Hello,

We run supply and survey flights for a network of field research stations, most of them beyond the end of the road. We need an electric cargo drone: a flying wing that takes off and lands vertically but covers the distance on its wing. Our own workshop will assemble and service the aircraft, about 40 a year.

The load is 7 kg, normally one insulated sample box of up to 220 x 220 x 160 mm. On survey days a camera rides in its place and needs a clear view of at least 80 x 100 mm straight down. Take-off mass with the load must stay within 25 kg, the limit of our operating category. A leg is 50 km in no more than 40 minutes on one charge.

The stations already hold chargers and packs, and we want to keep them: six-cell lithium packs of 22.2 V and 22 Ah, each 205 x 92 x 65 mm and 2.6 kg. Use as many as you need.

The landing pads are 3.5 m square. Between stations the aircraft travels in a van, so no piece may exceed 1.7 x 1.2 x 0.6 m. Two people must be able to rig it outdoors without tools and, apart from plugging in batteries, without joining wires by hand.

It will fly in light rain. If one lift motor stops, the aircraft must still come down under control with the full load. Ground staff must be able to make the drives dead from outside, with the hand at least 250 mm from any turning lift rotor.

Cost matters in a middling way. We will lose one now and then, so it can't be a showpiece, but a cheap aircraft that drops samples is no use to us either. Processes and suppliers are up to you.

Regards,
Field logistics

# The design

## What the flight asks for

I take 25 kg as 250 N. Three cases size the aircraft: hover with the box aboard, a 3 g gust on the wing, and a 3 g touchdown.

A 50 km leg in 40 minutes means 21 m/s. With an assumed lift-to-drag ratio of 10 and a drive efficiency of 0.6, cruise takes 25 N x 21 m/s / 0.6 = 875 W, or 583 Wh. Three minutes of hover at 3.4 kW add 170 Wh. One pack holds 488 Wh and two hold 977 Wh, so there are two. In series they give 44.4 V and hover draws 77 A. In parallel it would draw 153 A, with four times the loss in the same leads.

## Lifting and cruising with separate drives

| Choice | Option | Verdict |
|---|---|---|
| Lift | Four rotors | With one lost, three can't hold roll, pitch and yaw together |
| | **Six rotors** | Five can still balance the aircraft |
| Cruise | Tilting lift rotors | A jammed tilt joint puts the landing at risk |
| | **Fixed lift rotors, nose propeller** | Dead weight in cruise, but no tilt joints |
| Wing joint | Bolted flanges | Needs tools |
| | **Tube in sleeve, hand screw** | Slides on; one screw a side |

The rotors are 622 mm across and stand 337, 815 and 1,290 mm behind the nose. The loaded centre of gravity is at 737 mm, so the front pair works hardest: 51 N each in hover, against 84 N at full power. That takes 2.7 x 51/84 = 1.64 N m from motors rated at 1.9 N m. The rear pair leans 8° inward, which gives yaw control when a motor is lost. I estimate that any five rotors can trim 270 N.

The span is 2,990 mm and the area about 1.9 m². The box sits close to the centre of gravity, which moves only from 761 mm empty to 737 mm loaded. The neutral point is estimated at 800 mm.

## Holding the rotors still

Each motor hangs from a PA12 elbow on a 46/44 mm carbon tube. The front tubes are bonded into belly sockets that bear on two plywood frames, 188 and 303 mm behind the rotor. Full thrust loads these with 84 x 303/115 = 221 N and 84 x 188/115 = 137 N in opposite senses, so they are 3 mm thick. The outer tubes sit in a box bonded to two ribs and both wing skins.

Steady thrust puts 84 x 188/1,557 = 10 MPa on the front tube, little for carbon; the elbows' fatigue strength is still to be calculated. Stiffness falls short. I estimate first modes of 73 and 77 Hz for the front and outer units, and full speed is 4,600 rpm, or 77 Hz. Hover stays below that, but full power does not, and the other rotors come close to it when one motor stops. The front and outer arms must be stiffened until their first modes lie clear above full speed, yet away from twice the hover speed, at which the two blades beat; how much has to be worked out, and it costs weight.

## Wings that come off by hand

Each wing carries about 65 N per g, centred 0.46 m outside the seam: 90 N m at 3 g. The 29.9/27 mm joiner sees 90,000/879 = 102 MPa. The 32/30 mm sleeve through the body sees 90,000/732 = 123 MPa, with no help from the skins. A 3 g touchdown asks more: each outrigger takes 240 N, 712 mm outside the seam, or 171 N m. That makes 195 MPa in the joiner, 234 MPa in the sleeve and 240 x 340/270 = 302 MPa in the 20/18 mm spar. All are carbon; whether they and their glue joints hold must be worked out from the maker's strengths.

The joiner enters the sleeve by 200 mm. Two 6 mm pins set the incidence and run in slots, so they don't fight the joiner for position. A captive M6 hand screw pins a lug on the wing and clears it within its travel of 7.5 turns. Motor, servo and light lines mate in a floating connector as the wing slides home.

## Nose drive and elevons

Two 1,700 W motors turn one propeller shaft, each through a one-way roller clutch, so a seized motor doesn't stop the other. The clutches are rated at 5.3 N m, and both motors together peak at 4 N m. The rollers run directly on the shaft, which is therefore case-hardened and ground. Two 6000 bearings carry it.

An elevon is about 0.57 x 0.11 m. At 23 m/s and an assumed hinge coefficient of 0.5 it needs 324 x 0.063 x 0.11 x 0.5 = 1.1 N m. The servo is rated at 2.5 N m and drives it 1:1 through 30 mm arms.

## A hold for a box or a camera

The cargo well is 260 mm square, with straps anchored in its side walls. A 160 mm high box leaves at least 20 mm under the hatch. A pack lies on each side, and the electronics sit ahead behind a bulkhead. Below the well are an opening in the floor and a flat window.

## Making 40 a year

| Pieces | Material | Process and what it asks |
|---|---|---|
| Seven skins | ASA film 0.25 mm, lined with glass on 3 mm aramid honeycomb | Film formed over a tool and routed; lining laid wet. Bare laminate under frames and fittings |
| Ribs, beams, floors | Plywood, 2 and 3 mm | Laser; flat plates with tabs and slots that locate one another |
| Elbows, sockets, elevons, fin, hatch and window frames | PA12 | Powder sintering; closed cells need powder outlets |
| Motor mounts, rotor hubs, nose carrier | Aluminium 6061-T6 | Turned or milled |
| Hub plates, spar links | Aluminium 6061-T6 | Laser |
| Pack trays | Aluminium 5052-H32 | Laser and bend |
| Nose shaft | 16MnCr5 | Turned, hardened, ground |

Forty sets don't repay injection tools. The film forms the outer face, and the lining is laid into it while a cradle holds its shape. It costs weight: 3.9 m² x 0.25 mm is about 1 kg.

Motors, controllers, blades, propeller, servos, carbon tubes, packs and avionics are bought.

## Wiring and the way to switch it off

Motor leads run inside the arms to a plug in each neck. Eight controllers sit outside the hold, each behind a 60 A fuse, and are unscrewed from within it. In flight the autopilot holds the main switch on; on the ground that switch feeds the controllers only while it reads the end resistor of a loop through a key switch and an arming switch under the left wing tip. Either switch, a broken core or a missing left wing cuts the drives.

## Assembly and service

1. Line the skins. Tab the body frame together, line it up with the sleeve and bond it into the lower skin.
2. Close the deck, then slide the nose drive in as a cartridge.
3. Fit boards, packs and hatch.
4. Build each wing in a jig and slide it on.
5. Bond the arms in on a jig, then fit motors and rotors.

A lift motor comes off with four neck screws. The nose drive comes out without cutting a wire. The arms are bonded for stiffness, so a broken one has to be cut out. Whether the buyer's workshop can do that is still to be asked; if not, the sockets need clamps.

## Check against the brief

| Target | Verdict |
|---|---|
| 7 kg, box 220 x 220 x 160 mm | Met in size: the well takes 250 x 250 x 180 mm. Its floor still needs a strength sum for 7 kg at 3 g, or 206 N; the load that may be flown is limited by the next line |
| 25 kg at take-off | **Missed.** 17.2 kg, plus an estimated 1.4 kg of harness, adhesive and paint, plus 7 kg = 25.6 kg. Load limited to 6.4 kg until weight comes off. The film must go, which frees 1 kg but asks for moulds for the linings. It also leaves the belly an edge of only 0.2 mm to bond to the arm sockets, so that joint has to be worked out. Paint in its place, at some 80 g/m², takes back 0.3 kg and lift motors a tenth heavier 0.16 kg, which already makes 25.1 kg without stiffer arms, so the plywood frames and PA12 parts must get lighter too; how much has to be worked out |
| 50 km in 40 min | To be tested; 753 of 977 Wh by estimate |
| Existing packs | Two fit. Each needs our plug with signal contacts, and the chargers an adapter to it; the buyer must say whether the packs have a data lead and protection board, and whether that board suits series use up to 60 V is to be tested |
| Camera view 80 x 100 mm | Met, 94 x 122 mm |
| 3.5 m pad | Met in size, 2.99 m span; landing within the 0.25 m left on each side is to be tested |
| Van, 1.7 x 1.2 x 0.6 m | Met with blades folded: body about 1.5 x 0.82 x 0.47 m, wing about 1.3 x 1.0 x 0.32 m |
| Rigging without tools or loose wires | Met: a hand screw and a self-mating plug a side, blades unfolded by hand |
| One lift motor out | To be tested; 270 N against 250 N is a thin margin. The lift units need more thrust, to steer and to stop a sink on five; how much has to be worked out, and it costs weight and current. At 84 N a motor gives 2.7 N m, above its rated 1.9; how long it stands that heat must be settled too |
| Light rain | To be tested; hatch and wing roots are sealed, bays drained |
| Switches 250 mm from rotors | Met at the arming switch, which alone cuts the drives: 315 mm to its middle, or 270 mm to the edge of a hand 90 mm wide |
| Middling cost | Not costed; a set's parts and hours must be priced before release |

Arm vibration near full power also has to be tested before the first loaded flight.

The model that follows still has the film and the present arms, lift motors, frames and PA12 parts. All of these must change before release.

design.py (build123d, millimetres) builds the pieces and their assembly, and ends with product, the parts list, where each made piece names the folder of its shop programs. Its other words: bodies: what moves as one, the first standing still; joins: how the copies of a body hold; joints: a tree, each at 0 in the pose drawn; after: joints that move first; holds_by: the pair that keeps a setting, or hand, or load; stops: copies that meet at the end of a range; loops: pins that close a linkage; cables: drawn only; order: each copy with the way it comes from, and how far; show: about six seconds of the product at work; in_place: wound, tied or threaded where it sits; carries: the load of its use; yearly: how many are made in a year; spec: the ratings, loads, sizes and flows of such a product; turn: leaves its place by turning; drives: what moves each axis; tools: tool points with their payload; balances: it walks, flies, swims or balances. Part 1 of 5:

FILE: design.py
"""A flying wing for cargo, with six lift rotors, a nose propeller and two elevons.

x runs to the aircraft's left, y aft from the nose face, z up from the floor.
"""

import functools
import math
from bisect import bisect
from itertools import accumulate, pairwise

from build123d import *


# The mould line, which is the inside of the skins
HALF_SPAN, SEAM_X, SEAM_GAP = 1495, 410, 0.5
STATIONS = [  # x; leading edge y, z; trailing edge y, z; height above and below the chord in per cent; nose exponent
    (0, -34, 288, 1400, 237, 8.1, 7.4, 0.60),
    (80, 26, 285, 1394, 237, 8.3, 7.6, 0.58),
    (160, 135, 283, 1372, 238, 8.3, 7.5, 0.55),
    (260, 291, 281, 1326, 240, 8.1, 7.2, 0.52),
    (360, 446, 278, 1280, 242, 7.7, 6.6, 0.50),
    (460, 557, 276, 1243, 244, 7.3, 5.9, 0.50),
    (580, 640, 275, 1219, 247, 7.1, 5.3, 0.50),
    (740, 737, 275, 1254, 253, 6.8, 4.8, 0.50),
    (920, 844, 275, 1320, 263, 6.5, 4.5, 0.50),
    (1120, 962, 275, 1382, 274, 6.3, 4.5, 0.50),
    (1320, 1079, 276, 1437, 286, 6.1, 4.5, 0.50),
    (1420, 1136, 278, 1470, 293, 5.9, 4.5, 0.50),
    (1495, 1180, 288, 1505, 301, 5.6, 4.5, 0.50)]
TIP_RAKE, TIP_BLEND, TAIL_POWER, NOSE_BLEND = 250, 36, 1.1, 0.04
BULGE, BULGE_WIDTH = 17, 240  # the belly swells under the cargo
BOND, PLAY, TRIM_R = 0.1, 0.3, 3.05  # glue line; room round what passes through a skin; smallest inside corner of a skin
FILM, LAMINATE = 0.25, 0.2
SKIN = LAMINATE + BOND + FILM
CORE, LAND, CORE_CHORD = 3, 3, (0.025, 0.92)  # the honeycomb, the bare laminate round frames and fittings, and the share of the chord that it covers
DRAIN_D, DRAINS, WING_DRAIN = 10, [(0, 271), (0, 892), (311, 655), (-311, 655)], (421, 845)  # in nose bay, tail bay, side bays and wing root

PLY, THICK_PLY, TAB_W = 2, 3, 16  # the thick one for firewall, nose keels, bulkhead and arm frames
TAB, SLOT, THICK_SLOT = (2 * PLY, TAB_W), *[(t + 2 * BOND, TAB_W + 2 * BOND) for t in (PLY, THICK_PLY)]  # the plates locate one another by tabs
NOSE_FORMER_HALF, NOSE_FORMER_HOLE, NOSE_FLANGE, FIREWALL_Y, FIREWALL_HALF = 66, 64, (8, 1.2), 112.5, 132
HOLD_FRONT, HOLD_SIZE, FRONT_BEAM_HALF = 281, 602, 240
HOLD_REAR, WALL_X = HOLD_FRONT + HOLD_SIZE, HOLD_SIZE / 2 + PLY / 2
WALL_SPAN, ROOT_SPAN = (368, 1255), (512, 1235)
BODY_RIB_X, WING_RIB_X = (SEAM_X + way * (1 + PLY) / 2 for way in (-1, 1))
FLOOR_Z, RAIL_X, SIDE_RAIL_X, FORMER_Y, KEEL_SPAN = 200, 60, 230, 1150, (1050, 1340)
NOSE_KEEL_X, NOSE_KEEL_FROM, NOSE_KEEL_TOP = 20, 66, 252
CARGO_Y, CARGO_Z = 680, 168  # with 7 kg here the centre of gravity is at y 737; empty it is at 761, and the neutral point at 800
WELL, PARCEL_HIGH, STRAP_YS, ANCHOR_Z = 260, 180, (610, 750), 185  # the well takes a parcel of 250 x 250 x 180
WELL_FRONT, WELL_REAR, WELL_X = CARGO_Y - WELL / 2, CARGO_Y + WELL / 2, (WELL + PLY) / 2
BULKHEAD_Y, BULKHEAD_EDGE = WELL_FRONT - THICK_PLY / 2, [(212, FLOOR_Z), (212, 262), (120, 280)]
FLOOR_EDGE = [(75, HOLD_FRONT + BOND), (140, 350), (166, 400), (166, 465), (232, 545), (236, 600), (236, HOLD_REAR - BOND)]
BEAM_TABS, FORMER_TAB, KEEL_TAB, STOP_TAB = (228, 300), 249, 198, 184  # heights
FLOOR_TABS = [(35, HOLD_FRONT + BOND), (185, HOLD_REAR - BOND)]  # x, y
RAIL_TABS, CARGO_TABS, SIDE_TABS = (340, 470), (590, 770), (620, 800)  # y
SERVICE_Z, SERVICE_HOLE, SERVICE_SCREWS, ANCHOR_NUT = 288, (110, 60), (122, 56), 3.8
WINDOW_Y, WINDOW_Z, WINDOW, WINDOW_SCREWS = CARGO_Y, 143, (104, 130), (92, 118)
VENT_AT, VENT_D = (585, 295), 20  # gauze in each bay wall: the barometers and the packs breathe through the side bays
GROMMET_HOLE, GROMMET_BORE = 20, 10  # with its slit grommet out, a hole passes an XT60 plug
GUIDE, GUIDE_YS, GUIDE_Z = (39, 110), (640, 780), 266
WALL_GROMMETS = [(690, 246), (860, 226), (860, 288), (836, 257)]  # supplies of the front, outer and rear controller; signals
FRONT_GROMMET, REAR_GROMMETS = (85, 222), [(150, 290), (-60, 296)]
LEAD_WAY, LEAD_WAY_D = (25, 34), 24  # in the firewall, above the nose drive: a motor's plug passes

# Wing joint but for the hand screws
JOINER_Y, JOINER_Z, JOINER_D, JOINER_BORE, JOINER_GRIP, SLEEVE_D, JOINER_LEAD = 902, 265, 29.9, 27, 200, 32, (3, 8)
ROOT_PINS, PIN_D, PIN_PLAY, PIN_L, PIN_LEAD, PIN_FLANGE, PIN_RIM = [(655, 274), (1130, 250)], 6, 0.06, 20, 2, 14, 2
BUSH, BUSH_SLOT = (13, 10), (9, 6.3)  # the joiner locates the wing; the pins only set its incidence, and are free fore and aft
PLUG_AT, PLUG, PLUG_FLANGE = (715, 274), (40, 14), (54, 20)
END_HOLES, JOINER_HOLES, ROOT_RIM = [(540, 628), (1056, 1112)], [(755, 866), (938, 1032)], 12  # lightening holes in the root ribs, from and to in y
SLEEVE_HOLES = [((760, 860), 22), ((950, 1020), 16)]  # in the body rib, with wider rims that carry the wing's load; a flat hand passes the front one
LOCK_X, LOCK_TOP, LOCK_COLLAR, KNOB_D, KNOB_H, HAND_THREAD, THREAD_RUN_OUT = 377, 315, 20, 26, 6, 11, 1.5
DOG_D, DOG_LEAD, CLIP_Z, CLIP_T, CLIP_GROOVE, LOCK_LIFT = 4.7, 1.5, 294.5, 0.6, (3.2, 0.65), 7.5  # DIN 6799 3.2
LUG_Z, LUG_T, LUG_W, LUG_ROOM = 289.5, 4, 18, (22, 10)
SEAL_T, SEAL_W, SEAL_REAR = 1.5, 4, 1200  # a foam seal between the root ribs, squeezed by a third
RING_CORD, RING_GROOVE = 2, (10.8, 1.55)  # an O-ring 6 x 2 under each knob, squeezed 22%, keeps it from shaking loose

# Wing frames
SPAR_ROOT, SPAR_TIP, SPAR_D, SPAR_BORE = (590, 932, 266), (1388, 1235, 283), 20, 18
RIBS = {  # x: lightening holes, from and to in y
    596: [(690, 775), (785, 872), (962, 1050), (1060, 1135)],
    782: [(795, 872), (1028, 1100), (1110, 1175)],
    920: [(862, 880), (945, 1034), (1080, 1150), (1160, 1222)],
    1020: [(930, 1000), (1010, 1072), (1118, 1222)],
    1136: [(998, 1086), (1162, 1245)],
    1258: [(1070, 1162), (1209, 1266)],
    1380: [(1150, 1208), (1254, 1288)]}
RIB_XS = list(RIBS)
JOINER_RIBS, ELEVON_RIB, OUTRIGGER_RIB = RIB_XS[:2], RIB_XS[2], RIB_XS[4]
SPAR_HOLE, LINK_HOLE, LINK_T, LINK_ENDS, LEAD_AT, WEB_TAB = (SPAR_D + 2.5, SPAR_D + 0.2), (SPAR_D + 2.1, SPAR_D + 0.1), 1.5, (18.5, 15), (964, 272), 8
LEAD_BUSH = (12, 7, 10)  # outside, length, bore: it keeps the outer motor's leads off the spar link
TAPE_SPAN, TAPE_REACH, TAPE_T = (416, 1420), 8, 0.25
STOP_AT, STOP_POD, STOP_RECESS, POD_FLOOR = (1320, 1172), (64, 24), 6, 1.5  # under the left tip, 300 clear of the nearest rotor
ROCKER, ROCKER_X, KEY_D, KEY_L, KEY_X, LAMP_D, LAMP_X = (19, 12.7), 18, 12, 19, -6, 5, -24

# Elevon and its drive
ELEVON_X, ELEVON_GAP, ELEVON_TRAVEL, ELEVON_WALL = 924, 2, 25, 0.8
HINGE_ROOT, HINGE_SWEEP, HINGE_RISE = (ELEVON_X, 1256, 267), 8.5, 2.4
ELEVON_NOSE = [(-10, 11.5), (280, 15), (620, 15)]  # along the hinge line, radius
SHROUD = [(-5, -10), (525, -10), (552, -17), (600, -17)]  # the skins' rear edge, along and behind the hinge line
WEB_AHEAD, WEB_LENGTH = 20.5, 515
BRACKETS, BRACKET_T, BRACKET_NECK, HINGE_WIRE, WIRE_SPAN = (30, 262, 495), 2, 8, 2, (20, 552)
BRACKET_PLAY = (5, 0.5, 5)  # the middle bracket locates the elevon, which is free to grow at the others
ELEVON_RIBS, WIRE_LOCK = (190, 340, 420), 273
HORN_AT, HORN, HORN_T, PUSHROD, LINK_TILT, SERVO_TILT = 122, 30, 3, 96, -1.5, 3.5
SERVO_LUG_X, SERVO_HOLES = 13, [(y, z) for y in (-14, 34) for z in (-5, 5)]  # standard servo: 40 x 20, holes 48 x 10
COVER_Z, COVER, COVER_MIDDLE, COVER_SCREWS = -20, (66, 82), (21, 9), (50, 72)
CLEVIS_L, CLEVIS_GRIP = 18, 7

# Lift rotors, with heights above the plane of the blades
ROTOR_Z, ROTOR_R, PIVOT_R, BLADE_T, FOLD = 107, 311, 20, 5.6, 108.8
INNER_X, ROTOR_THRUST = 344, 84  # newtons at full power
# Mirrored, and turning against their neighbours
FRONT, OUTER, REAR = (INNER_X, 337, -2, 0, 0), (824, 815, 3, 0, 0), (INNER_X, 1290, 3, 180, 8)  # x, y, cant, heading of the arm, its roll about the tube
ROTORS = {  # place, side, where the first blade points, sense seen from above
    "front left": (FRONT, 1, -92, -1), "front right": (FRONT, -1, -89, 1),
    "outer left": (OUTER, 1, -88, 1), "outer right": (OUTER, -1, -87, -1),
    "rear left": (REAR, 1, 0, -1), "rear right": (REAR, -1, 0, 1)}
BLADE = [  # radius, leading and trailing edge, pitch angle, thickness, height
    (42, 10, -10, 0, 5.4, 0), (72, 16, -22, 16, 5.2, 0), (102, 20, -33, 17, 4.8, 0), (132, 21, -34, 14, 4.3, 0), (162, 21, -26, 11, 3.8, 0),
    (192, 21, -19, 9.5, 3.4, 0), (222, 20, -15, 8, 3, 0), (252, 19, -13, 7.5, 2.7, 0), (282, 18, -12, 7, 2.4, 0), (ROTOR_R, -4, -12, 5, 1.4, -10)]
HUB_W, HUB_T, HUB_BOSS, HUB_GAP, PLATE_T, HUB_SCREWS, PILOT_D, BOLT_D = 26, 3, 14, 7.6, 2, 18, 6, 5
MOTOR_D, MOTOR_BOTTOM, MOTOR_TOP, MOTOR_SEAM, MOTOR_BASE, MOTOR_SCREWS = 72, 11, 37, 33, 50, 25
MOUNT_D, MOUNT_RIM, MOUNT_WEB, MOUNT_BORE, NECK_Z, NECK_TOP, NECK_SCREW_Z = 73, 43, 3, 33, 56, 69, 63
LEAD_HOLE, LEAD_SLOT, LEAD_DEPTH, LEAD_GROOVE_R = 10, 11, 4.5, 24.5  # a slot and a V round the motor's base take three leads of 14 AWG side by side, and pass their plug
NECK_ANGLES = (0, 90, 180, 270)
ARM_D, ARM_BORE, ELBOW_R, BOOM_Z = 46, 41, 25, 99
FRONT_BOOM, REAR_BOOM, OUTER_CORNER, OUTER_SLOPE, OUTER_BOOM = 153, 95, 89, 35, 86
ELBOW_BORE, TUBE_BORE, SPIGOT_L, BELLY_GRIP, WING_GRIP = 37, 44, 20, 154.5, 60
PHASE_PLUG, PHASE_PLUG_AT, PLUG_PAD = (21, 8.4, 32), (0, 7, 64), (65, 71)
NACELLE_WALL, NACELLE_L, NACELLE_TAIL, NACELLE_TOP, SADDLE_T, SADDLE_LAP = 1, 160, 75, 46, 4, 18
NACELLE_R, FRAME_SEATS = ARM_D / 2 + PLAY + NACELLE_WALL, {35: 33, 150: 24}  # behind the mouth, above the tube's axis
COLLAR_Y, COLLAR, OUTER_CRADLE, CRADLE_WALL = 888, (54, 92), (878, 932), 1.6

# Nose drive, with z forward from the nose face
THRUST_Z, PROP_R, PROP_ANGLE, PROP_HUB = 288, 267, 29, (6, 22)
PROP_THRUST = 90  # newtons, standing
PROP = [  # radius, leading and trailing edge, pitch angle, thickness
    (12, 10, -6, 20, 13), (36, 11, -7, 28, 9), (70, 13, -21, 30, 6.5), (115, 14, -27, 25, 5.5), (165, 13, -25, 19, 4.5),
    (210, 12, -17, 15, 3.4), (245, 10, -7, 13, 2.4), (PROP_R, 8, 0, 12, 1.4)]
SPINNER_D, SPINNER_TIP, SPINNER_SCREW_R, SPINNER_ANGLES, SPINNER_SLOT = 70, 80, 29, (64, 154, 244, 334), (-8.5, 13.5)
INLET, INLET_RIM = (57, 35), (52, 30)
CARRIER, CARRIER_R, CARRIER_T, CARRIER_BOSS, CARRIER_FRONT, POST_L, POST_D, POSTS = (84, 44), 8, 5, 30, -24, 82, 8, (72, 28)
POST_SPIGOT, STATOR_PILOT, PILOT_PLAY = (6, 4), (22, 1.8), 0.03
EAR_T, EAR_SCREWS, FIREWALL_BUSH = 2, (96, 12), (9, 15, 1.5)  # the bush: sleeve, flange, its thickness
CRUISE_D, CRUISE_L, CRUISE_SCREWS = 60, 40, 40
CLUTCH_D, CLUTCH_W, CLUTCH_AT, CLUTCH_GRIP = 14, 22, 10, 0.02  # HFL1022
BEARING_D, BEARING_BORE, BEARING_W, BEARING_GRIP = 26, 10, 8, 0.02  # 6000
SHAFT_END_D, SHAFT_SHOULDER, SHAFT_TIP, THREAD_FROM, SHAFT_HEAD, DRIVE_PIN_Z = 8, -13.8, 36, 20, (14, 3), -11
NOSE_HUB_BOSS, NOSE_HUB_T, SHIM = 14.5, 3.5, (14, 1)

# Hatch
HATCH_HALF, HATCH_FRONT, HATCH_REAR, HATCH_CORNERS, HATCH_GAP = 194, 390, 866, (100, 50), 0.6
FRAME_W, FRAME_LAP, FRAME_T, FRAME_SPLIT, GASKET_FREE, GASKET_T = 10, 7, 5, 620, 4, 3  # the seal is squeezed by a quarter
HATCH_RIM = 0.6  # glass tape stiffens the hatch's edge where it bears on the seal
HATCH_RIB_X, HATCH_RIB_SPAN, BOW_YS, STAY_Y, STAY_ANCHOR = 178, (476, 820), (480, 811), 600, (150, 635)
HINGE_X, HINGE_Z, HINGE_W, HINGE_R, LEAF_L, LEAF_DROP, HATCH_OPEN = 86, 390, 22, 4, 22, 2, 110
KNUCKLE, HINGE_PIN, HINGE_BARREL = 6.8, 3, 6  # a friction insert of 0.5 N m in each hinge
LEAF_SCREWS = [(-6, 17), (6, 17)]
LATCH_Y, LATCH_PLATE, LATCH_WING, LATCH_BARREL, LATCH_DEPTH, LATCH_SCREWS = 832, 54, 34, 20, 8, (40, 26)
PAWL_L, PAWL_RAMP = 35, (19, 6)

# Fin: leading edge y, z; trailing edge y, z
FIN = [((912, 330), (1385, 238), 35), ((1300, 457), (1412, 447), 12), ((1345, 470), (1414, 464), 3)]
FIN_WALL, FIN_BLEND, FIN_BLEND_FROM = 0.9, 6, 924
FIN_POST, FIN_POST_L, FIN_POSTS, FIN_SCREW_Z = 8, 130, [(1080, 368), (1220, 356)], 360
POST_COLLAR, POST_FLANGE = (14, 7), (18, 1)  # it shuts the deck's hole round a post

# Legs, lights, pitot, antennas
NOSE_LEG_Y, NOSE_LEG_D, NOSE_LEG_TOP, NOSE_FOOT = 81, 8, 250, (17, 52)
OUTRIGGER, OUTRIGGER_D, OUTRIGGER_TOP, OUTRIGGER_SOCKET, FOOT, SOLE = (1122, 1106), 6, 296, (12, 206), (11, 30), 4
LIGHT_X, LIGHT_NOTCH = 1457, (30, 4)
PITOT_X, PITOT_SADDLE, PITOT_NOTCH, PITOT_MAST, PITOT_SCREW, PITOT_SCREW_RISE, PITOT_SCREW_TILT = 372, (48, 24), (43, 3.1), (14, 70), 17, 5, 25
GNSS_AT, GNSS_SKEW, GNSS_SCREWS = (231, 1010), 8, [(0, -35), (0, 35)]
SATCOM_AT, SATCOM_SCREWS = (0, 1014), [(-86, -13), (86, -13), (-67, 13), (67, 13)]

# Equipment in the hold
PACK, PACK_AT, TRAY_T, TRAY_STOP, TRAY_SCREWS = (92, 205, 65), (185, 765), 0.8, 20, (74, 150)
LINER_T, STRAP_W, STRAP_T, STRAP_SLOT_Z = 4, 25, 1.5, 11
TRAY_W, TRAY_HALF, TRAY_R, TRAY_EAR = PACK[0] - 6, PACK[1] / 2 + LINER_T, 1, (PACK[0] / 2 + STRAP_T + PLAY, 45)
MAIN_PLUG, MAIN_PLUG_AT, MAIN_POLES, MAIN_SOCKET_L = (21, 48, 40), (190, 230), 24, 20
MAIN_SWITCH, MAIN_SWITCH_AT, MAIN_SWITCH_SCREWS, MAIN_STUD, MAIN_STUDS = (64, 80, 28), (120, 430), [(-37, 0), (37, 0)], (14, 12), [(17, 22), (-17, 22)]
BOARD, BOARD_Y, BOARD_T, BOARD_SPACER, TRAY_SPACER = (150, 124), 466, 2, 10, 70
BOARD_HOLES = [(x, y) for y in (55, -55) for x in (-68, 68)]
LIFT_OUTLETS, CRUISE_OUTLET, MAIN_INLET, MAIN_HOLE = [(52, 26), (52, 8), (52, -10)], (52, -32), (16, 42), 6.5
LAMP_OUTLET = (30, -55)
SHELF = (196, 124)
BACKUP, BACKUP_AT, BACKUP_HOLES, BACKUP_SPACER = (96, 96), (-46, BOARD_Y), (88, 88), 5
BACKUP_PORTS = {"motors": [(20, 41), (-12, 41)], "wings": [(-41, 24), (-41, -2)], "regulators": [(-2, -40), (-24, -40)], "cell": (20, -40), "autopilot": (41, 14), "radio": (41, -20)}
CELL, CELL_AT, CELL_STRAP_W = (30, 86, 16), (76, BOARD_Y), 20
ESC, ESC_SCREWS, ESC_PLUG, ESC_PLUG_GRIP, ESC_PLUG_X, ESC_SUPPLY_X = (62, 30, 13), 44, (21, 8.4, 14), 0.04, -12, 18
LIFT_ESCS, CRUISE_ESC_X = [(712, 284), (770, 232), (790, 284)], 95  # front, outer, rear; all are unscrewed from the hold, and come out through the body rib or the front beam
AUTOPILOT, AUTOPILOT_AT, DAMPER_T = (44, 80, 30), (31, BOARD_Y), 3
REGULATOR, REGULATOR_AT = (30, 60, 16), [(-103, 430), (-141, 430)]
RECEIVER, RECEIVER_XS, RECEIVER_Z = (64, 36, 14), (205, -205, -125), 298
AIRSPEED, AIRSPEED_AT = (34, 20, 12), (712, 316)
AERIAL, AERIAL_X, COMPASS = (10, 70, 1), 113, (20, 26, 7)  # in the tail, behind glass, and 700 from the main leads


# The mould line and what follows it

ROWS = [(-r[0], *r[1:]) for r in STATIONS[:0:-1]] + STATIONS
CHORD = [k / 24 for k in range(25)]
SIDES = (1, -1)


@functools.cache
def bends(column):
    """Second derivatives of the fair curve through one column of the stations."""
    x, v, out = [r[0] for r in ROWS], [r[column] for r in ROWS], [0.0] * len(ROWS)
    for _ in range(60):
        for k in range(1, len(x) - 1):
            a, b = x[k] - x[k - 1], x[k + 1] - x[k]
            out[k] = (6 * ((v[k + 1] - v[k]) / b - (v[k] - v[k - 1]) / a) - a * out[k - 1] - b * out[k + 1]) / (2 * (a + b))
    return out


@functools.cache
def station(x):
    """The station at any x, with the tip's rake."""
    k = min(max(bisect([r[0] for r in ROWS], x) - 1, 0), len(ROWS) - 2)
    h = ROWS[k + 1][0] - ROWS[k][0]
    b = (x - ROWS[k][0]) / h
    a = 1 - b
    row = [a * ROWS[k][c] + b * ROWS[k + 1][c] + ((a ** 3 - a) * bends(c)[k] + (b ** 3 - b) * bends(c)[k + 1]) * h * h / 6 for c in range(1, 8)]
    row[0] += TIP_RAKE * math.exp((abs(x) - HALF_SPAN) / TIP_BLEND)
    return row


def fullness(s, nose=0.5):
    """An aerofoil's share of its greatest height, at the share s of its chord."""
    crest = nose / (nose + TAIL_POWER)
    return (s / crest) ** nose * (max(1 - s, 0) / (1 - crest)) ** TAIL_POWER


def mould_line(x, t, side):
    """y and z on the upper (1) or lower (-1) side; t runs from the leading edge, and its square is the share of the chord."""
    y0, z0, y1, z1, above, below, nose = station(x)
    below += (above - below) * math.exp(-t * t / NOSE_BLEND)  # one nose radius for both sides
    rise = (above if side > 0 else below) / 100 * (y1 - y0) * fullness(t * t, nose)
    rise += (side < 0) * BULGE * math.sin(math.pi * t * t) ** 4 * math.exp(-(x / BULGE_WIDTH) ** 2)
    return y0 + t * t * (y1 - y0), z0 + t * t * (z1 - z0) + side * (rise + BOND / 2)


def skin(x, t, side, lift=0.0):
    """The point at x that stands off the mould line by lift."""
    y, z = mould_line(x, t, side)
    (ya, za), (yb, zb) = mould_line(x, max(t - 0.001, 0), side), mould_line(x, min(t + 0.001, 1), side)
    run = math.hypot(yb - ya, zb - za)
    ny, nz = ((za - zb) * side / run, (yb - ya) * side / run) if t else (-1, 0)
    (ya, za), (yb, zb) = mould_line(x - 0.5, t, side), mould_line(x + 0.5, t, side)
    lift *= math.hypot(1, (yb - ya) * ny + (zb - za) * nz)
    return Vector(x, y + ny * lift * (t < 1), z + nz * lift)


def share(x, y):
    y0, _, y1, *_ = station(x)
    return math.sqrt((y - y0) / (y1 - y0))


def height(x, y, side):
    return mould_line(x, share(x, y), side)[1]


def middle(x, y):
    """Half way between the skins."""
    return round((height(x, y, 1) + height(x, y, -1)) / 2)


def chord_point(x, y, side):
    """On the parting of the two skins, which runs on past both edges."""
    y0, z0, y1, z1, *_ = station(x)
    return Vector(x, y, z0 + (z1 - z0) * (y - y0) / (y1 - y0) + side * BOND / 2)


def spaced(x0, x1, count=40):
    """Stations at even steps along the leading edge."""
    fine = [x0 + (x1 - x0) * k / 500 for k in range(501)]
    run = [0, *accumulate(math.hypot(b - a, station(b)[0] - station(a)[0]) for a, b in pairwise(fine))]
    spots = [(bisect(run, s := run[-1] * k / count) - 1, s) for k in range(1, count)]
    return [x0, *(fine[i] + (fine[1] - fine[0]) * (s - run[i]) / (run[i + 1] - run[i]) for i, s in spots), x1]


def steps(a, b, count):
    return [a + (b - a) * k / count for k in range(count + 1)]


def curve(points):
    return Edge.make_spline([Vector(p) for p in points], parameters=steps(0, 1, len(points) - 1))


def lines(*points):
    return [Edge.make_line(a, b) for a, b in pairwise(points)]


def shell(xs, side, inner, outer):
    """One layer of a skin, from the parting at the leading edge to the trailing edge."""
    sections = []
    for x in xs:
        inside, outside = ([skin(x, t, side, lift) for t in CHORD] for lift in (inner, outer))
        sections.append(Wire([curve(outside), *lines(outside[-1], inside[-1]), curve(inside), *lines(inside[0], outside[0])]))
    return Solid.make_loft(sections)


def slab(faces, side, depth):
    """Lofted through rows of points on a skin, and from them straight inward."""
    backs = [[p - Vector(0, 0, side * depth) for p in face] for face in faces]
    return Solid.make_loft([Wire([curve(face), *lines(face[-1], back[-1]), curve(back), *lines(back[0], face[0])]) for face, back in zip(faces, backs)])


def hull(xs, lift, rear=1, nose=0.0):
    """The solid wing out to lift, as far aft as rear, and shrunk by nose round its leading edge."""
    loops = [[skin(x, t * rear, side, lift - nose * math.exp(-(5 * t) ** 4)) for side, run in ((-1, CHORD[:0:-1]), (1, CHORD)) for t in run] for x in xs]
    return Solid.make_loft([Wire([curve(loop), *lines(loop[-1], loop[0])]) for loop in loops])


@functools.cache
def layer(x0, x1, y0, y1, side, lift, depth):
    """A slab that follows the skin over a rectangle, from lift inward."""
    return slab([[skin(x, t, side, lift) for t in steps(share(x, y0), share(x, y1), 14)] for x in steps(x0, x1, 40 if x1 - x0 > 150 else 6)], side, depth)


def on_top(x, y, lift):
    """A place on the upper skin, with z square to it."""
    normal = Vector(height(x - 0.5, y, 1) - height(x + 0.5, y, 1), height(x, y - 0.5, 1) - height(x, y + 0.5, 1), 1).normalized()
    return Plane(Vector(x, y, height(x, y, 1)) + normal * lift, x_dir=(normal.Z, 0, -normal.X), z_dir=normal).location


def on_edge(x, wall):
    """A place on the outside of the leading edge: x along it, y inward, z up."""
    sweep = math.degrees(math.atan(station(x + 0.5)[0] - station(x - 0.5)[0]))
    return Pos(x, *station(x)[:2]) * Rot(0, 0, sweep) * Pos(0, -wall, 0)


def upright(x, y, angle):
    """The middle plane of a plate that stands through x, y; its own x runs at that angle, its own y is the height."""
    along = Vector(1, 0, 0).rotate(Axis.Z, angle)
    return Plane((x, y, 0), x_dir=along, z_dir=along.cross(Vector(0, 0, 1)))


def lengthwise(x):
    return upright(x, 0, 90)


def crosswise(y):
    return upright(0, y, 0)


def reach(plane, u, side, thickness=PLY):
    """How high or low a plate may stand at u, with its glue line."""
    faces = [plane.from_local_coords((u, 0, w)) for w in (-thickness / 2, thickness / 2)]
    return side * (min(side * height(p.X, p.Y, side) for p in faces) - BOND)


def arcs(points):
    """Arcs through each three points; a line where they are straight."""
    trios = [[Vector(p) for p in points[k:k + 3]] for k in range(0, len(points) - 2, 2)]
    return [Edge.make_three_point_arc(a, b, c) if (b - a).cross((c - a).normalized()).length > 0.02 else Edge.make_line(a, c) for a, b, c in trios]


def panel(plane, u0, u1, top=None, thickness=PLY, inset=0):
    """The outline of a plate between the two skins, or from the lower skin to a level top."""
    us = [u0 + (u1 - u0) * (1 - math.cos(a)) / 2 for a in steps(0, math.pi, 24)]
    below = [(u, reach(plane, u, -1, thickness) + inset) for u in us]
    above = [(u, reach(plane, u, 1, thickness) - inset) for u in us] if top is None else [(u, top) for u in steps(u0, u1, 2)]
    return Face(Wire([*arcs(below), *lines(below[-1], above[-1]), *arcs(above[::-1]), *lines(above[0], below[0])]))


def lightening(plane, u0, u1, rim=7):
    """A hole with two round ends, that leaves a rim above and below."""
    ends = []
    for u, way in ((u0, 1), (u1, -1)):
        r = 0
        for _ in range(4):
            low, high = reach(plane, u + way * r, -1), reach(plane, u + way * r, 1)
            r = min(math.floor((high - low) / 2 - rim), (u1 - u0) / 2 - 1)
        ends.append((Vector(u + way * r, round((low + high) / 2)), r))
    return two_rounds(*ends[0], *ends[1])


def two_rounds(a, ra, b, rb):
    """Two circles and their outer tangents."""
    along, lean = (b - a).normalized(), math.degrees(math.acos((ra - rb) / (b - a).length))
    left, right = along.rotate(Axis.Z, lean), along.rotate(Axis.Z, -lean)
    return Face(Wire([*arcs([a + left * ra, a - along * ra, a + right * ra]), *lines(a + right * ra, b + right * rb),
                      *arcs([b + right * rb, b + along * rb, b + left * rb]), *lines(b + left * rb, a + left * ra)]))


def foil(front, rear, across, thickness):
    """A symmetric aerofoil from front to rear, blunt at its trailing edge."""
    front, rear, across = Vector(front), Vector(rear), Vector(across)
    loop = [front + (rear - front) * t * t + across * side * (thickness / 2 * fullness(t * t) + 0.45 * t * t) for side, run in ((-1, CHORD[:0:-2]), (1, CHORD[::2])) for t in run]
    return Wire([curve(loop), *lines(loop[-1], loop[0])])


def blade_section(x, lead, trail, pitch, thickness, z=0):
    tilt = math.radians(pitch)
    return foil((x, lead, z + lead * math.tan(tilt)), (x, trail, z + trail * math.tan(tilt)), (0, -math.sin(tilt), math.cos(tilt)), thickness)


def corners(size, middle=(0, 0)):
    return [(middle[0] + i * size[0] / 2, middle[1] + j * size[1] / 2) for j in (-1, 1) for i in (-1, 1)]


def pairs(*points):
    """Points and their mirror images in x."""
    return [(side * x, y) for side in SIDES for x, y in points]


def ring(radius, angles):
    return [(radius * math.cos(math.radians(a)), radius * math.sin(math.radians(a))) for a in angles]


def mirrored(part, plane=Plane.YZ):
    with BuildPart() as twin:
        add(part.mirror(plane))
    return twin.part


# Places

FLIP = Rot(180, 0, 0)
UP = (Align.CENTER, Align.CENTER, Align.MIN)
DOWN = (Align.CENTER, Align.CENTER, Align.MAX)
ABOVE, BELOW, AHEAD, BEHIND = (0, 0, 1), (0, 0, -1), (0, -1, 0), (0, 1, 0)
QUARTERS = (45, 135, 225, 315)
NOSE = Pos(0, 0, THRUST_Z) * Rot(90, 0, 0)
PROPELLER = NOSE * Rot(0, 0, PROP_ANGLE)
CARRIER_ENDS = [NOSE * Pos(0, 0, CARRIER_FRONT), NOSE * Pos(0, 0, CARRIER_FRONT - POST_L) * FLIP]
HINGE = Pos(HINGE_ROOT) * Rot(0, 0, HINGE_SWEEP) * Rot(0, -HINGE_RISE, 0)
LINK = HINGE * Pos(HORN_AT, 0, 0) * Rot(LINK_TILT, 0, 0)
SERVO = LINK * Pos(0, -PUSHROD, 0) * Rot(SERVO_TILT - LINK_TILT, 0, 0)
WEB = upright(*tuple((HINGE * Pos(0, -WEB_AHEAD, 0)).position)[:2], HINGE_SWEEP)
LATCH = on_top(0, LATCH_Y, SKIN + BOND)
PITOT, LIGHT = on_edge(PITOT_X, SKIN), on_edge(LIGHT_X, SKIN)
ANTENNAS = [(on_top(side * GNSS_AT[0], GNSS_AT[1], 0) * Rot(0, 0, side * GNSS_SKEW), GNSS_SCREWS) for side in SIDES] + [(on_top(*SATCOM_AT, -1.2), SATCOM_SCREWS)]
OUTER_MOUTH = Rot(OUTER[2], 0, 0) * Pos(0, 0, OUTER_CORNER) * Rot(OUTER_SLOPE - OUTER[2], 0, 0) * Pos(0, OUTER_BOOM, 0)
MOUTHS = {FRONT: Pos(0, FRONT_BOOM, BOOM_Z), OUTER: OUTER_MOUTH, REAR: Pos(0, REAR_BOOM, BOOM_Z)}
ARM_FRAMES = {where[1] + way * (boom + behind): ROTOR_Z + BOOM_Z + seat for where, way, boom in ((FRONT, 1, FRONT_BOOM), (REAR, -1, REAR_BOOM)) for behind, seat in FRAME_SEATS.items()}
FRAME_YS = sorted(ARM_FRAMES)
FRAME_TABS = [(y, middle(BODY_RIB_X, y)) for y in FRAME_YS]
NOSE_FORMER_Y = PLY / 2 - CARRIER_FRONT - CARRIER_T
STOP = Pos(*STOP_AT, round(height(*STOP_AT, -1)) + STOP_RECESS) * FLIP
COLLAR_SEATS = [(y, round(height(0, y, 1)) - 3) for y, _ in FIN_POSTS]


def other(place, side=-1):
    """The same place on the right side, for a piece that is symmetric in its own x or is mirrored in it."""
    if side > 0:
        return place
    p, flip = Plane(place), lambda v: Vector(-v.X, v.Y, v.Z)
    return Plane(flip(p.origin), x_dir=-flip(p.x_dir), z_dir=flip(p.z_dir)).location


def both(*places):
    return [other(place, side) for side in SIDES for place in places]


def handed(*places):
    """Left and right places of a piece that is symmetric in its own z."""
    return [*places, *[other(place) * Rot(0, 180, 0) for place in places]]


def skin_over(place, x, y):
    """How far the mould line lies above a point of a place."""
    p = (place * Pos(x, y, 0)).position
    return round(height(p.X, p.Y, 1) - p.Z, 1)


def arm_place(where, side):
    """Over its rotor's hub, rolled about its tube."""
    return Pos(side * where[0], where[1], ROTOR_Z + BOOM_Z) * Rot(0, 0, where[3]) * Rot(0, side * where[4], 0) * Pos(0, 0, -BOOM_Z)


def socket_place(where, side):
    return arm_place(where, side) * MOUTHS[where] * Rot(0, -side * where[4], 0)


def plan(place, points):
    """Points of a place's own plane, seen from above."""
    return [tuple((place * Pos(*p)).position)[:2] for p in points]


def spar_at(x):
    return Vector(SPAR_ROOT) + (Vector(SPAR_TIP) - Vector(SPAR_ROOT)) * ((x - SPAR_ROOT[0]) / (SPAR_TIP[0] - SPAR_ROOT[0]))


def web_at(x):
    """The y of the rear web's front face."""
    return WEB.origin.Y + (x - WEB.origin.X) * math.tan(math.radians(HINGE_SWEEP)) - PLY / 2 / math.cos(math.radians(HINGE_SWEEP))


def nacelle_outline(grow=0.0):
    """An arm socket from above: square at the mouth, with an ogive tail."""
    r, end = NACELLE_R + grow, NACELLE_L + NACELLE_TAIL + 2 * grow
    tail = [Edge.make_tangent_arc((side * r, NACELLE_L), (0, 1), (side * (4 + grow), end)) for side in SIDES]
    return Face(Wire([tail[0], *lines((4 + grow, end), (-4 - grow, end)), tail[1], *lines((-r, NACELLE_L), (-r, -grow), (r, -grow), (r, NACELLE_L))]))


def nacelle_plans():
    """Where the four belly sockets lie, seen from above."""
    return [Pos(0, 0, -ROTOR_Z - BOOM_Z) * socket_place(where, side) for where in (FRONT, REAR) for side in SIDES]


def hatch_outline(grow=0.0):
    with BuildSketch() as outline:
        with Locations((0, (HATCH_FRONT + HATCH_REAR) / 2)):
            Rectangle(2 * (HATCH_HALF + grow), HATCH_REAR - HATCH_FRONT + 2 * grow)
        fillet(outline.vertices().group_by(Axis.Y)[0], HATCH_CORNERS[0] + grow)
        fillet(outline.vertices().group_by(Axis.Y)[-1], HATCH_CORNERS[1] + grow)
    return outline.sketch


def under_hatch(lift, depth):
    return layer(-HATCH_HALF - 16, HATCH_HALF + 16, HATCH_FRONT - 32, HATCH_REAR + 20, 1, lift, depth)


def leaf_screws(way):
    """Where the screws of the fixed (-1) or the moving (1) hinge leaves stand."""
    return [(side * HINGE_X + x, HATCH_FRONT + way * y) for side in SIDES for x, y in LEAF_SCREWS]


TALL = 500
BODY_XS = steps(-SEAM_X + SEAM_GAP / 2, SEAM_X - SEAM_GAP / 2, 40)
WING_XS = spaced(SEAM_X + SEAM_GAP / 2, HALF_SPAN - 14)
SPAR = Plane(SPAR_ROOT, z_dir=Vector(SPAR_TIP) - Vector(SPAR_ROOT)).location
SPAR_L, JOINER_L = round(math.dist(SPAR_ROOT, SPAR_TIP)), JOINER_RIBS[1] + PLY / 2 - SEAM_X + JOINER_GRIP


# Skins: each is a film, and a lining that is trimmed with it

FILM_LIFTS, LAMINATE_LIFTS = (SKIN - FILM, SKIN), (0, LAMINATE)


def body_layer(side, lifts):
    with BuildPart() as part:
        add(shell(BODY_XS, side, *lifts))
        with BuildSketch() as trim:
            Rectangle(2 * SEAM_X, 100, align=(Align.CENTER, Align.MAX))
            with Locations(Pos(plan(PITOT, [(0, 0)])[0]) * Rot(0, 0, PITOT.orientation.Z)):
                RectangleRounded(PITOT_NOTCH[0], 2 * PITOT_NOTCH[1], TRIM_R)
            add(deck_openings() if side > 0 else belly_openings())
        extrude(trim.sketch, TALL, mode=Mode.SUBTRACT)
    return part.part


def deck_openings():
    with BuildSketch() as openings:
        add(hatch_outline())
        with Locations(pairs((LOCK_X, JOINER_Y))):
            Circle(LOCK_COLLAR / 2 + PLAY)
        with Locations([(0, y) for y, _ in FIN_POSTS]):
            Circle(POST_COLLAR[0] / 2 + BOND)
        with Locations(leaf_screws(-1)):
            Circle(1.3)
        with Locations([p for place, screws in ANTENNAS for p in plan(place * Pos(0, 0, 1), screws)]):
            Circle(1.9)
    return openings.sketch


AIR_SLOTS, AIR_SLOT, AIR_PITCH = pairs((60, 215), (350, 790)), (80, 7), 16


def belly_openings():
    with BuildSketch() as openings:
        for place in nacelle_plans():
            add(place * nacelle_outline(BOND))
            with Locations(plan(place, pairs((NACELLE_R - 1.9, 1.9), (2.2, NACELLE_L + NACELLE_TAIL - 1.9)))):  # corners run out by the cutter
                Circle(TRIM_R + 0.2)
        with Locations((0, WINDOW_Y)):
            RectangleRounded(WINDOW[0] + 2 * PLAY, WINDOW[1] + 2 * PLAY, 8 + PLAY)
        with Locations((0, NOSE_LEG_Y)):
            Circle(7 + PLAY)
        with Locations(AIR_SLOTS), GridLocations(AIR_PITCH, 0, 3, 1):  # cooling air
            SlotOverall(*AIR_SLOT, rotation=90)
        with Locations(DRAINS):
            Circle(DRAIN_D / 2)
    return openings.sketch


def make_upper_body():
    return body_layer(1, FILM_LIFTS)


def make_lower_body():
    return body_layer(-1, FILM_LIFTS)


COVER_PLAN = Pos(plan(SERVO, [(*COVER_MIDDLE, COVER_Z + 1)])[0]) * Rot(0, 0, HINGE_SWEEP)


@functools.cache
def wing_layer(side, lifts, stop=False):
    with BuildPart() as part:
        add(shell(WING_XS, side, *lifts))
        edge = plan(HINGE, SHROUD)
        with BuildSketch() as trim:
            Polygon((ELEVON_X - ELEVON_GAP, edge[0][1]), *edge[1:], (edge[-1][0], 1600), (ELEVON_X - ELEVON_GAP, 1600), align=None)
            fillet(trim.vertices().sort_by(Axis.Y)[0], TRIM_R)
            with Locations(Pos(plan(LIGHT, [(0, 0)])[0]) * Rot(0, 0, LIGHT.orientation.Z)):
                RectangleRounded(LIGHT_NOTCH[0], 2 * LIGHT_NOTCH[1], TRIM_R)
            if side < 0:
                with Locations((OUTER[0], COLLAR_Y)):
                    SlotOverall(COLLAR[1] + 2 * PLAY, COLLAR[0] + 2 * PLAY, rotation=90)
                with Locations(OUTRIGGER):
                    Circle(OUTRIGGER_SOCKET[0] / 2 + PLAY)
                with Locations(COVER_PLAN):
                    RectangleRounded(COVER[0] + 4 * PLAY, COVER[1] + 4 * PLAY, 5)
                with Locations(WING_DRAIN):
                    Circle(DRAIN_D / 2)
            if stop:
                with Locations(STOP_AT):
                    RectangleRounded(STOP_POD[0] + 2 * PLAY, STOP_POD[1] + 2 * PLAY, 4 + PLAY)
        extrude(trim.sketch, TALL, mode=Mode.SUBTRACT)
    return part.part


def make_upper_left_wing():
    return wing_layer(1, FILM_LIFTS)


def make_lower_left_wing():
    return wing_layer(-1, FILM_LIFTS, stop=True)


def make_upper_right_wing():
    return mirrored(make_upper_left_wing())


def make_lower_right_wing():
    return mirrored(wing_layer(-1, FILM_LIFTS))


def hatch_layer(inner, outer):
    with BuildPart() as part:
        add(under_hatch(outer, outer - inner))
        with BuildSketch() as trim:
            add(hatch_outline(-HATCH_GAP))
            with Locations(leaf_screws(1)):
                Circle(1.3, mode=Mode.SUBTRACT)
            with Locations(plan(LATCH * Pos(0, 0, -1), corners(LATCH_SCREWS))):
                Circle(1.5, mode=Mode.SUBTRACT)
            with Locations((0, LATCH_Y)):
                Circle(LATCH_BARREL / 2 + 2 * PLAY, mode=Mode.SUBTRACT)
        extrude(trim.sketch, TALL, mode=Mode.INTERSECT)
    return part.part


def make_hatch():
    return hatch_layer(*FILM_LIFTS)


# Linings. Glass cloth, honeycomb and a second cloth are laid wet into the film in its cradle, and cured under vacuum.
# Round frames and fittings the two cloths close to a bare laminate; the honeycomb's edges are drawn square, and its cells solid

def lining(laminate, honeycomb, fields):
    with BuildPart() as pads:
        add(honeycomb)
        extrude([face for face in fields.faces() if face.area > 1000], TALL, dir=ABOVE, mode=Mode.INTERSECT)
    with BuildPart() as part:
        add([laminate, pads.part])
    return part.part


def honeycomb(xs, side):
    return slab([[skin(x, t, side, LAMINATE / 2) for t in CHORD[2:]] for x in xs], side, CORE + LAMINATE / 2)


def field(xs):
    """The plan of a skin, but for its leading and trailing edge."""
    front, rear = ([(x, mould_line(x, math.sqrt(s), 1)[0]) for x in xs] for s in CORE_CHORD)
    return Face(Wire(lines(*front, *rear[::-1], front[0])))


def land(x0, x1, y0, y1):
    """Bare laminate under whatever covers that rectangle."""
    return Pos((x0 + x1) / 2, (y0 + y1) / 2) * Face.make_rect(abs(x1 - x0) + 2 * LAND, abs(y1 - y0) + 2 * LAND)


def land_round(at, size):
    return land(at[0] - size[0] / 2, at[0] + size[0] / 2, at[1] - size[1] / 2, at[1] + size[1] / 2)


def land_along(x, y0=0, y1=1600):
    return land(x - THICK_PLY / 2, x + THICK_PLY / 2, y0, y1)


def land_across(y, x0=-SEAM_X, x1=SEAM_X):
    return land(x0, x1, y - THICK_PLY / 2, y + THICK_PLY / 2)


def body_lining(side, fittings):
    """The lands of its frames and fittings are given for the left."""
    frames = [land(0, SEAM_X, 0, NOSE_FORMER_Y + NOSE_FLANGE[0]), *map(land_across, (FIREWALL_Y, HOLD_FRONT)), *[land_across(y, 0, WALL_X) for y in (HOLD_REAR, FORMER_Y)],
              *[land_across(y, WALL_X) for y in FRAME_YS], land_along(WALL_X), land(0, POST_COLLAR[0] / 2, *KEEL_SPAN), land(WALL_X, SEAM_X, 0, FRAME_YS[0])]
    with BuildSketch() as fields:
        add(field(steps(0, BODY_RIB_X - PLY / 2 - LAND, 8)))
        add([*frames, *fittings], mode=Mode.SUBTRACT)
        mirror(about=Plane.YZ)
    return lining(body_layer(side, LAMINATE_LIFTS), honeycomb(BODY_XS, side), fields.sketch)


def make_upper_body_lining():
    return body_lining(1, [hatch_outline(FRAME_LAP + LAND), land_round((HINGE_X, HATCH_FRONT - 15), (HINGE_W + 6, 18)), land_round((LOCK_X + 10, JOINER_Y), (50, 30)),
                           land_round(GNSS_AT, (52, 88)), land_round(SATCOM_AT, (184, 44))])


def make_lower_body_lining():
    return body_lining(-1, [*[place * nacelle_outline(LAND) for place in nacelle_plans()], land_round((0, WINDOW_Y), (WINDOW[0] + 10, WINDOW[1] + 10)),
                            land(0, NOSE_KEEL_X + PLY, NOSE_KEEL_FROM, FIREWALL_Y), land_along(NOSE_KEEL_X, FIREWALL_Y, HOLD_FRONT), land_along(RAIL_X, HOLD_FRONT, WELL_REAR),
                            *[land_along(x, BULKHEAD_Y, HOLD_REAR) for x in (WELL_X, SIDE_RAIL_X)], *[land_across(y, 0, WELL_X) for y in (BULKHEAD_Y, WELL_REAR)],
                            *[land_round(at, (2 * AIR_PITCH + AIR_SLOT[1], AIR_SLOT[0])) for at in AIR_SLOTS], *[land_round(at, (DRAIN_D + 4, DRAIN_D + 4)) for at in DRAINS]])


def make_hatch_lining():
    with BuildSketch() as fields:
        add(hatch_outline(-FRAME_W - LAND))
        add([land(-HATCH_HALF, HATCH_HALF, HATCH_FRONT, HATCH_FRONT + LEAF_L), *[land_along(side * HATCH_RIB_X) for side in SIDES], *map(land_across, BOW_YS),
             land_round((0, LATCH_Y), (LATCH_PLATE, LATCH_PLATE))], mode=Mode.SUBTRACT)
    with BuildPart() as rim:
        add(under_hatch(LAMINATE / 2, HATCH_RIM + LAMINATE / 2))
        extrude(hatch_outline(-1) - hatch_outline(1 - FRAME_W), TALL, mode=Mode.INTERSECT)
    return lining(hatch_layer(*LAMINATE_LIFTS) + rim.part, under_hatch(LAMINATE / 2, CORE + LAMINATE / 2), fields.sketch)

@functools.cache
def wing_lining(side, stop=False):
    with BuildSketch() as fields:
        add(field(steps(WING_RIB_X + PLY / 2 + LAND, RIB_XS[-1], 14)))
        Polygon(*[(x, y) for x in (ELEVON_RIB, HALF_SPAN) for y in (1600, web_at(x) - LAND)[::1 if x < HALF_SPAN else -1]], align=None, mode=Mode.SUBTRACT)
        add([*map(land_along, RIB_XS), land(JOINER_RIBS[1], ELEVON_RIB, *OUTER_CRADLE), land(OUTRIGGER[0] - 22, OUTRIGGER_RIB, OUTRIGGER[1] - 16, OUTRIGGER[1] + 16)], mode=Mode.SUBTRACT)
        if side < 0:
            add([land_round((OUTER[0], COLLAR_Y + 8), (COLLAR[0], COLLAR[1] + 16)), COVER_PLAN * land_round((0, 0), (COVER[0] + 10, COVER[1] + 10)),
                 land_round(WING_DRAIN, (DRAIN_D + 4, DRAIN_D + 4))], mode=Mode.SUBTRACT)
        if stop:
            add(land_round(STOP_AT, (STOP_POD[0] + 8, STOP_POD[1] + 8)), mode=Mode.SUBTRACT)
    return lining(wing_layer(side, LAMINATE_LIFTS, stop), honeycomb(WING_XS, side), fields.sketch)


def make_upper_left_lining():
    return wing_lining(1)


def make_lower_left_lining():
    return wing_lining(-1, stop=True)


def make_upper_right_lining():
    return mirrored(wing_lining(1))


def make_lower_right_lining():
    return mirrored(wing_lining(-1))


# Plywood frames

def plate(sketch, thickness=PLY):
    with BuildPart() as part:
        extrude(sketch, thickness / 2, both=True)
    return part.part


EAR_HOLES = corners(EAR_SCREWS)


def make_nose_former():
    """Holds the front of the nose drive, which slides through it. The skins are steep here, so it is sintered, with a flange that follows them."""
    (wide, wall), xs, face = NOSE_FLANGE, steps(-NOSE_FORMER_HALF - 6, NOSE_FORMER_HALF + 6, 12), crosswise(NOSE_FORMER_Y - PLY / 2)
    with BuildPart() as hollow:
        add(hull(xs, -BOND - wall, 0.5))
        split(bisect_by=face.offset(-PLY), keep=Keep.BOTTOM)
    with BuildPart() as part:
        with BuildSketch(face):
            Rectangle(2 * NOSE_FORMER_HALF, TALL, align=(Align.CENTER, Align.MIN))
        extrude(amount=-wide)
        add(hull(xs, -BOND, 0.5), mode=Mode.INTERSECT)
        add(hollow.part, mode=Mode.SUBTRACT)
        with BuildSketch(face), Locations((0, THRUST_Z)):
            RectangleRounded(CARRIER[0] + 1, CARRIER[1] + 1, CARRIER_R)
            RectangleRounded(NOSE_FORMER_HOLE, NOSE_FORMER_HOLE, 12)
            with Locations(EAR_HOLES):
                Circle(1.7)
        extrude(amount=-wide, mode=Mode.SUBTRACT)
    return part.part


def make_firewall():
    with BuildSketch() as outline:
        add(panel(crosswise(FIREWALL_Y), -FIREWALL_HALF, FIREWALL_HALF, thickness=THICK_PLY))
        with Locations((0, THRUST_Z)):
            Circle(CRUISE_SCREWS / 2 + 5, mode=Mode.SUBTRACT)
            with Locations(corners(POSTS)):
                Circle(FIREWALL_BUSH[0] / 2 + BOND, mode=Mode.SUBTRACT)
            with Locations(pairs(LEAD_WAY, (40, -46), (68, 32), (104, -3))):  # leads and air
                Circle(LEAD_WAY_D / 2, mode=Mode.SUBTRACT)
        with Locations(pairs((NOSE_KEEL_X, NOSE_KEEL_TOP + BOND))):
            Rectangle(THICK_PLY + PLAY, 60, align=(Align.CENTER, Align.MAX), mode=Mode.SUBTRACT)
    return plate(outline.sketch, THICK_PLY)


def make_nose_keel():
    """Runs through the firewall, and takes the nose leg's moment back to the front beam."""
    end = HOLD_FRONT - PLY - BOND
    with BuildSketch() as outline:
        add(panel(lengthwise(NOSE_KEEL_X), NOSE_KEEL_FROM, end, NOSE_KEEL_TOP, THICK_PLY))
        Polygon((FIREWALL_Y + 10, NOSE_KEEL_TOP), (HOLD_FRONT, KEEL_TAB + TAB_W / 2 + 2), (HOLD_FRONT, NOSE_KEEL_TOP), align=None, mode=Mode.SUBTRACT)
        with Locations((end, KEEL_TAB)):
            Rectangle(*TAB)
    return plate(outline.sketch, THICK_PLY)


def make_front_beam():
    with BuildSketch() as outline:
        add(panel(crosswise(HOLD_FRONT - PLY / 2), -FRONT_BEAM_HALF, FRONT_BEAM_HALF))
        with Locations((0, SERVICE_Z)):
            RectangleRounded(*SERVICE_HOLE, 10, mode=Mode.SUBTRACT)
            with Locations(corners(SERVICE_SCREWS)):
                Circle(1.7, mode=Mode.SUBTRACT)
            with Locations(corners((2 * CRUISE_ESC_X, ESC_SCREWS))):
                Circle(1.7, mode=Mode.SUBTRACT)
        with Locations(pairs(FRONT_GROMMET)):
            Circle(GROMMET_HOLE / 2, mode=Mode.SUBTRACT)
        with Locations(pairs((NOSE_KEEL_X, KEEL_TAB))):
            Rectangle(*THICK_SLOT, mode=Mode.SUBTRACT)
        with Locations(pairs((FLOOR_TABS[0][0], FLOOR_Z - PLY / 2))):
            Rectangle(*SLOT, rotation=90, mode=Mode.SUBTRACT)
    return plate(outline.sketch)


def make_service_cover():
    with BuildSketch() as outline:
        RectangleRounded(SERVICE_SCREWS[0] + 14, SERVICE_HOLE[1] + 16, 7)
        with Locations(corners(SERVICE_SCREWS)):
            Circle(1.7, mode=Mode.SUBTRACT)
    return plate(outline.sketch)


def make_rear_beam():
    end = HOLD_SIZE / 2 - BOND
    with BuildSketch() as outline:
        add(panel(crosswise(HOLD_REAR + PLY / 2), -end, end))
        with Locations(pairs(*[(end, z) for z in BEAM_TABS])):
            Rectangle(*TAB)
        with Locations(pairs((FLOOR_TABS[1][0], FLOOR_Z - PLY / 2))):
            Rectangle(*SLOT, rotation=90, mode=Mode.SUBTRACT)
        with Locations(REAR_GROMMETS):
            Circle(GROMMET_HOLE / 2, mode=Mode.SUBTRACT)
    return plate(outline.sketch)


def make_bay_wall():
    plane = lengthwise(WALL_X)
    with BuildSketch() as outline:
        add(panel(plane, *WALL_SPAN))
        with Locations((JOINER_Y, JOINER_Z)):
            Circle(SLEEVE_D / 2 + BOND, mode=Mode.SUBTRACT)
        with Locations([(HOLD_REAR + PLY / 2, z) for z in BEAM_TABS], (FORMER_Y, FORMER_TAB)):
            Rectangle(*SLOT, mode=Mode.SUBTRACT)
        with Locations(FRAME_TABS):
            Rectangle(*THICK_SLOT, mode=Mode.SUBTRACT)
        with Locations(VENT_AT):
            Circle(VENT_D / 2 + BOND, mode=Mode.SUBTRACT)
        with Locations(WALL_GROMMETS):
            Circle(GROMMET_HOLE / 2, mode=Mode.SUBTRACT)
        with Locations([(y + way * ESC_SCREWS / 2, z) for y, z in LIFT_ESCS for way in SIDES]):
            Circle(1.7, mode=Mode.SUBTRACT)
        for span in ((932, 1032), (1056, 1138), (1172, 1222)):  # the first is the way to the antennas
            add(lightening(plane, *span, 9), mode=Mode.SUBTRACT)
    return plate(outline.sketch)


def root_rib(x, tube, lug, holes):
    plane = lengthwise(x)
    with BuildSketch() as outline:
        add(panel(plane, *ROOT_SPAN))
        with Locations((JOINER_Y, JOINER_Z)):
            Circle(tube / 2 + BOND, mode=Mode.SUBTRACT)
        with Locations((JOINER_Y, LUG_Z + LUG_T / 2)):
            Rectangle(*lug, mode=Mode.SUBTRACT)
        with Locations(PLUG_AT):
            RectangleRounded(PLUG[0] + PLAY, PLUG[1] + PLAY, 3, mode=Mode.SUBTRACT)
        for span, rim in holes + [(span, ROOT_RIM) for span in END_HOLES]:
            add(lightening(plane, *span, rim), mode=Mode.SUBTRACT)
    return outline.sketch


def make_body_rib():
    with BuildSketch() as outline:
        add(root_rib(BODY_RIB_X, SLEEVE_D, LUG_ROOM, SLEEVE_HOLES))
        with Locations(ROOT_PINS):
            SlotOverall(BUSH[0] + 2 * BOND, BUSH[1] + 2 * BOND, mode=Mode.SUBTRACT)
        with Locations(FRAME_TABS):
            Rectangle(*THICK_SLOT, mode=Mode.SUBTRACT)
    return plate(outline.sketch)


def make_root_rib():
    with BuildSketch() as outline:
        add(root_rib(WING_RIB_X, JOINER_D, (LUG_W + PLAY, LUG_T + PLAY), [(span, ROOT_RIM) for span in JOINER_HOLES]))
        with Locations(ROOT_PINS):
            Circle((PIN_D + BOND) / 2, mode=Mode.SUBTRACT)
    return plate(outline.sketch)


def make_arm_frame(y):
    """From bay wall to body rib and from skin to skin, astride an arm's socket; each tube lies in two."""
    ends, seat = (WALL_X + PLY / 2 + BOND, BODY_RIB_X - PLY / 2 - BOND), ARM_FRAMES[y]
    room = (height(INNER_X, y, 1) - seat - SADDLE_LAP) / 2
    with BuildSketch() as outline:
        add(panel(crosswise(y), *ends, thickness=THICK_PLY))
        with Locations([(x, middle(BODY_RIB_X, y)) for x in ends]):
            Rectangle(*TAB)
        with Locations((INNER_X, seat + BOND)):
            Rectangle(2 * (NACELLE_R + BOND), seat, align=(Align.CENTER, Align.MAX), mode=Mode.SUBTRACT)
        if y < HOLD_REAR:  # for air and the pitot's hose
            with Locations((INNER_X, round(seat + SADDLE_LAP + room) - 4)):
                Circle(round(room) - 12, mode=Mode.SUBTRACT)
    return plate(outline.sketch, THICK_PLY)


def make_wing_rib(x):
    plane, (front, _, rear, *_) = lengthwise(x), station(x)
    end = web_at(x - PLY / 2) - BOND / 2 if x > ELEVON_X else round(rear - 28)
    with BuildSketch() as outline:
        add(panel(plane, math.ceil(front + TAPE_REACH + 2), end))
        if x > ELEVON_X:
            with Locations((end, middle(x, web_at(x)))):
                Rectangle(TAB[0], WEB_TAB)
        with Locations(tuple(spar_at(x))[1:]):
            SlotOverall(*SPAR_HOLE, mode=Mode.SUBTRACT)
        if x in JOINER_RIBS:
            with Locations((JOINER_Y, JOINER_Z)):
                Circle(JOINER_D / 2 + BOND, mode=Mode.SUBTRACT)
        if x == JOINER_RIBS[1]:
            with Locations(LEAD_AT):
                Circle(LEAD_BUSH[0] / 2 + BOND, mode=Mode.SUBTRACT)
        for span in RIBS[x]:
            add(lightening(plane, *span), mode=Mode.SUBTRACT)
    return plate(outline.sketch)


LINK_X = JOINER_RIBS[1] - PLY / 2 - BOND - LINK_T / 2


def make_spar_link():
    """Aluminium, bonded on rib B round both tubes: it hands the spar's load to the joiner."""
    joiner, spar = Vector(JOINER_Y, JOINER_Z), Vector(tuple(spar_at(LINK_X))[1:])
    with BuildSketch() as outline:
        add(two_rounds(joiner, LINK_ENDS[0], spar, LINK_ENDS[1]))
        with Locations(joiner):
            Circle(JOINER_D / 2 + BOND, mode=Mode.SUBTRACT)
        with Locations(spar):
            SlotOverall(*LINK_HOLE, mode=Mode.SUBTRACT)
        with Locations(LEAD_AT):
            Circle(LEAD_BUSH[0] / 2 + BOND, mode=Mode.SUBTRACT)
    return plate(outline.sketch, LINK_T)


def make_rear_web():
    with BuildSketch() as outline:
        add(panel(WEB, -5, WEB_LENGTH))
        with Locations([Pos(*tuple(WEB.to_local_coords((HINGE * Pos(u, 0, 0)).position))[:2]) * Rot(0, 0, HINGE_RISE) for u in BRACKETS]):
            Rectangle(BRACKET_T + 2 * BOND, BRACKET_NECK + 2 * BOND, mode=Mode.SUBTRACT)
        with Locations([((x - WEB.origin.X) / math.cos(math.radians(HINGE_SWEEP)), middle(x, web_at(x))) for x in RIB_XS if x > ELEVON_X]):
            Rectangle(PLY + 0.7, WEB_TAB + 2 * BOND, mode=Mode.SUBTRACT)
    return plate(outline.sketch)


def make_floor_rail():
    """Under the equipment floor, then a step lower under the cargo."""
    step = WELL_FRONT - THICK_PLY - BOND
    with BuildSketch() as outline:
        add(panel(lengthwise(RAIL_X), HOLD_FRONT + BOND, WELL_REAR - BOND, FLOOR_Z - PLY))
        with Locations((step, CARGO_Z - PLY)):
            Rectangle(2 * WELL, FLOOR_Z, align=Align.MIN, mode=Mode.SUBTRACT)
        with Locations([(y, FLOOR_Z - PLY) for y in RAIL_TABS], [(y, CARGO_Z - PLY) for y in CARGO_TABS]):
            Rectangle(*TAB, rotation=90)
        with Locations([(y, FLOOR_Z - 23) for y in (415, 500)]):
            SlotOverall(70, 20, mode=Mode.SUBTRACT)
    return plate(outline.sketch)


def make_side_rail():
    """Under the outer edge of a pack."""
    with BuildSketch() as outline:
        add(panel(lengthwise(SIDE_RAIL_X), WELL_FRONT, HOLD_REAR - BOND, FLOOR_Z - PLY))
        with Locations([(y, FLOOR_Z - PLY) for y in SIDE_TABS]):
            Rectangle(*TAB, rotation=90)
    return plate(outline.sketch)
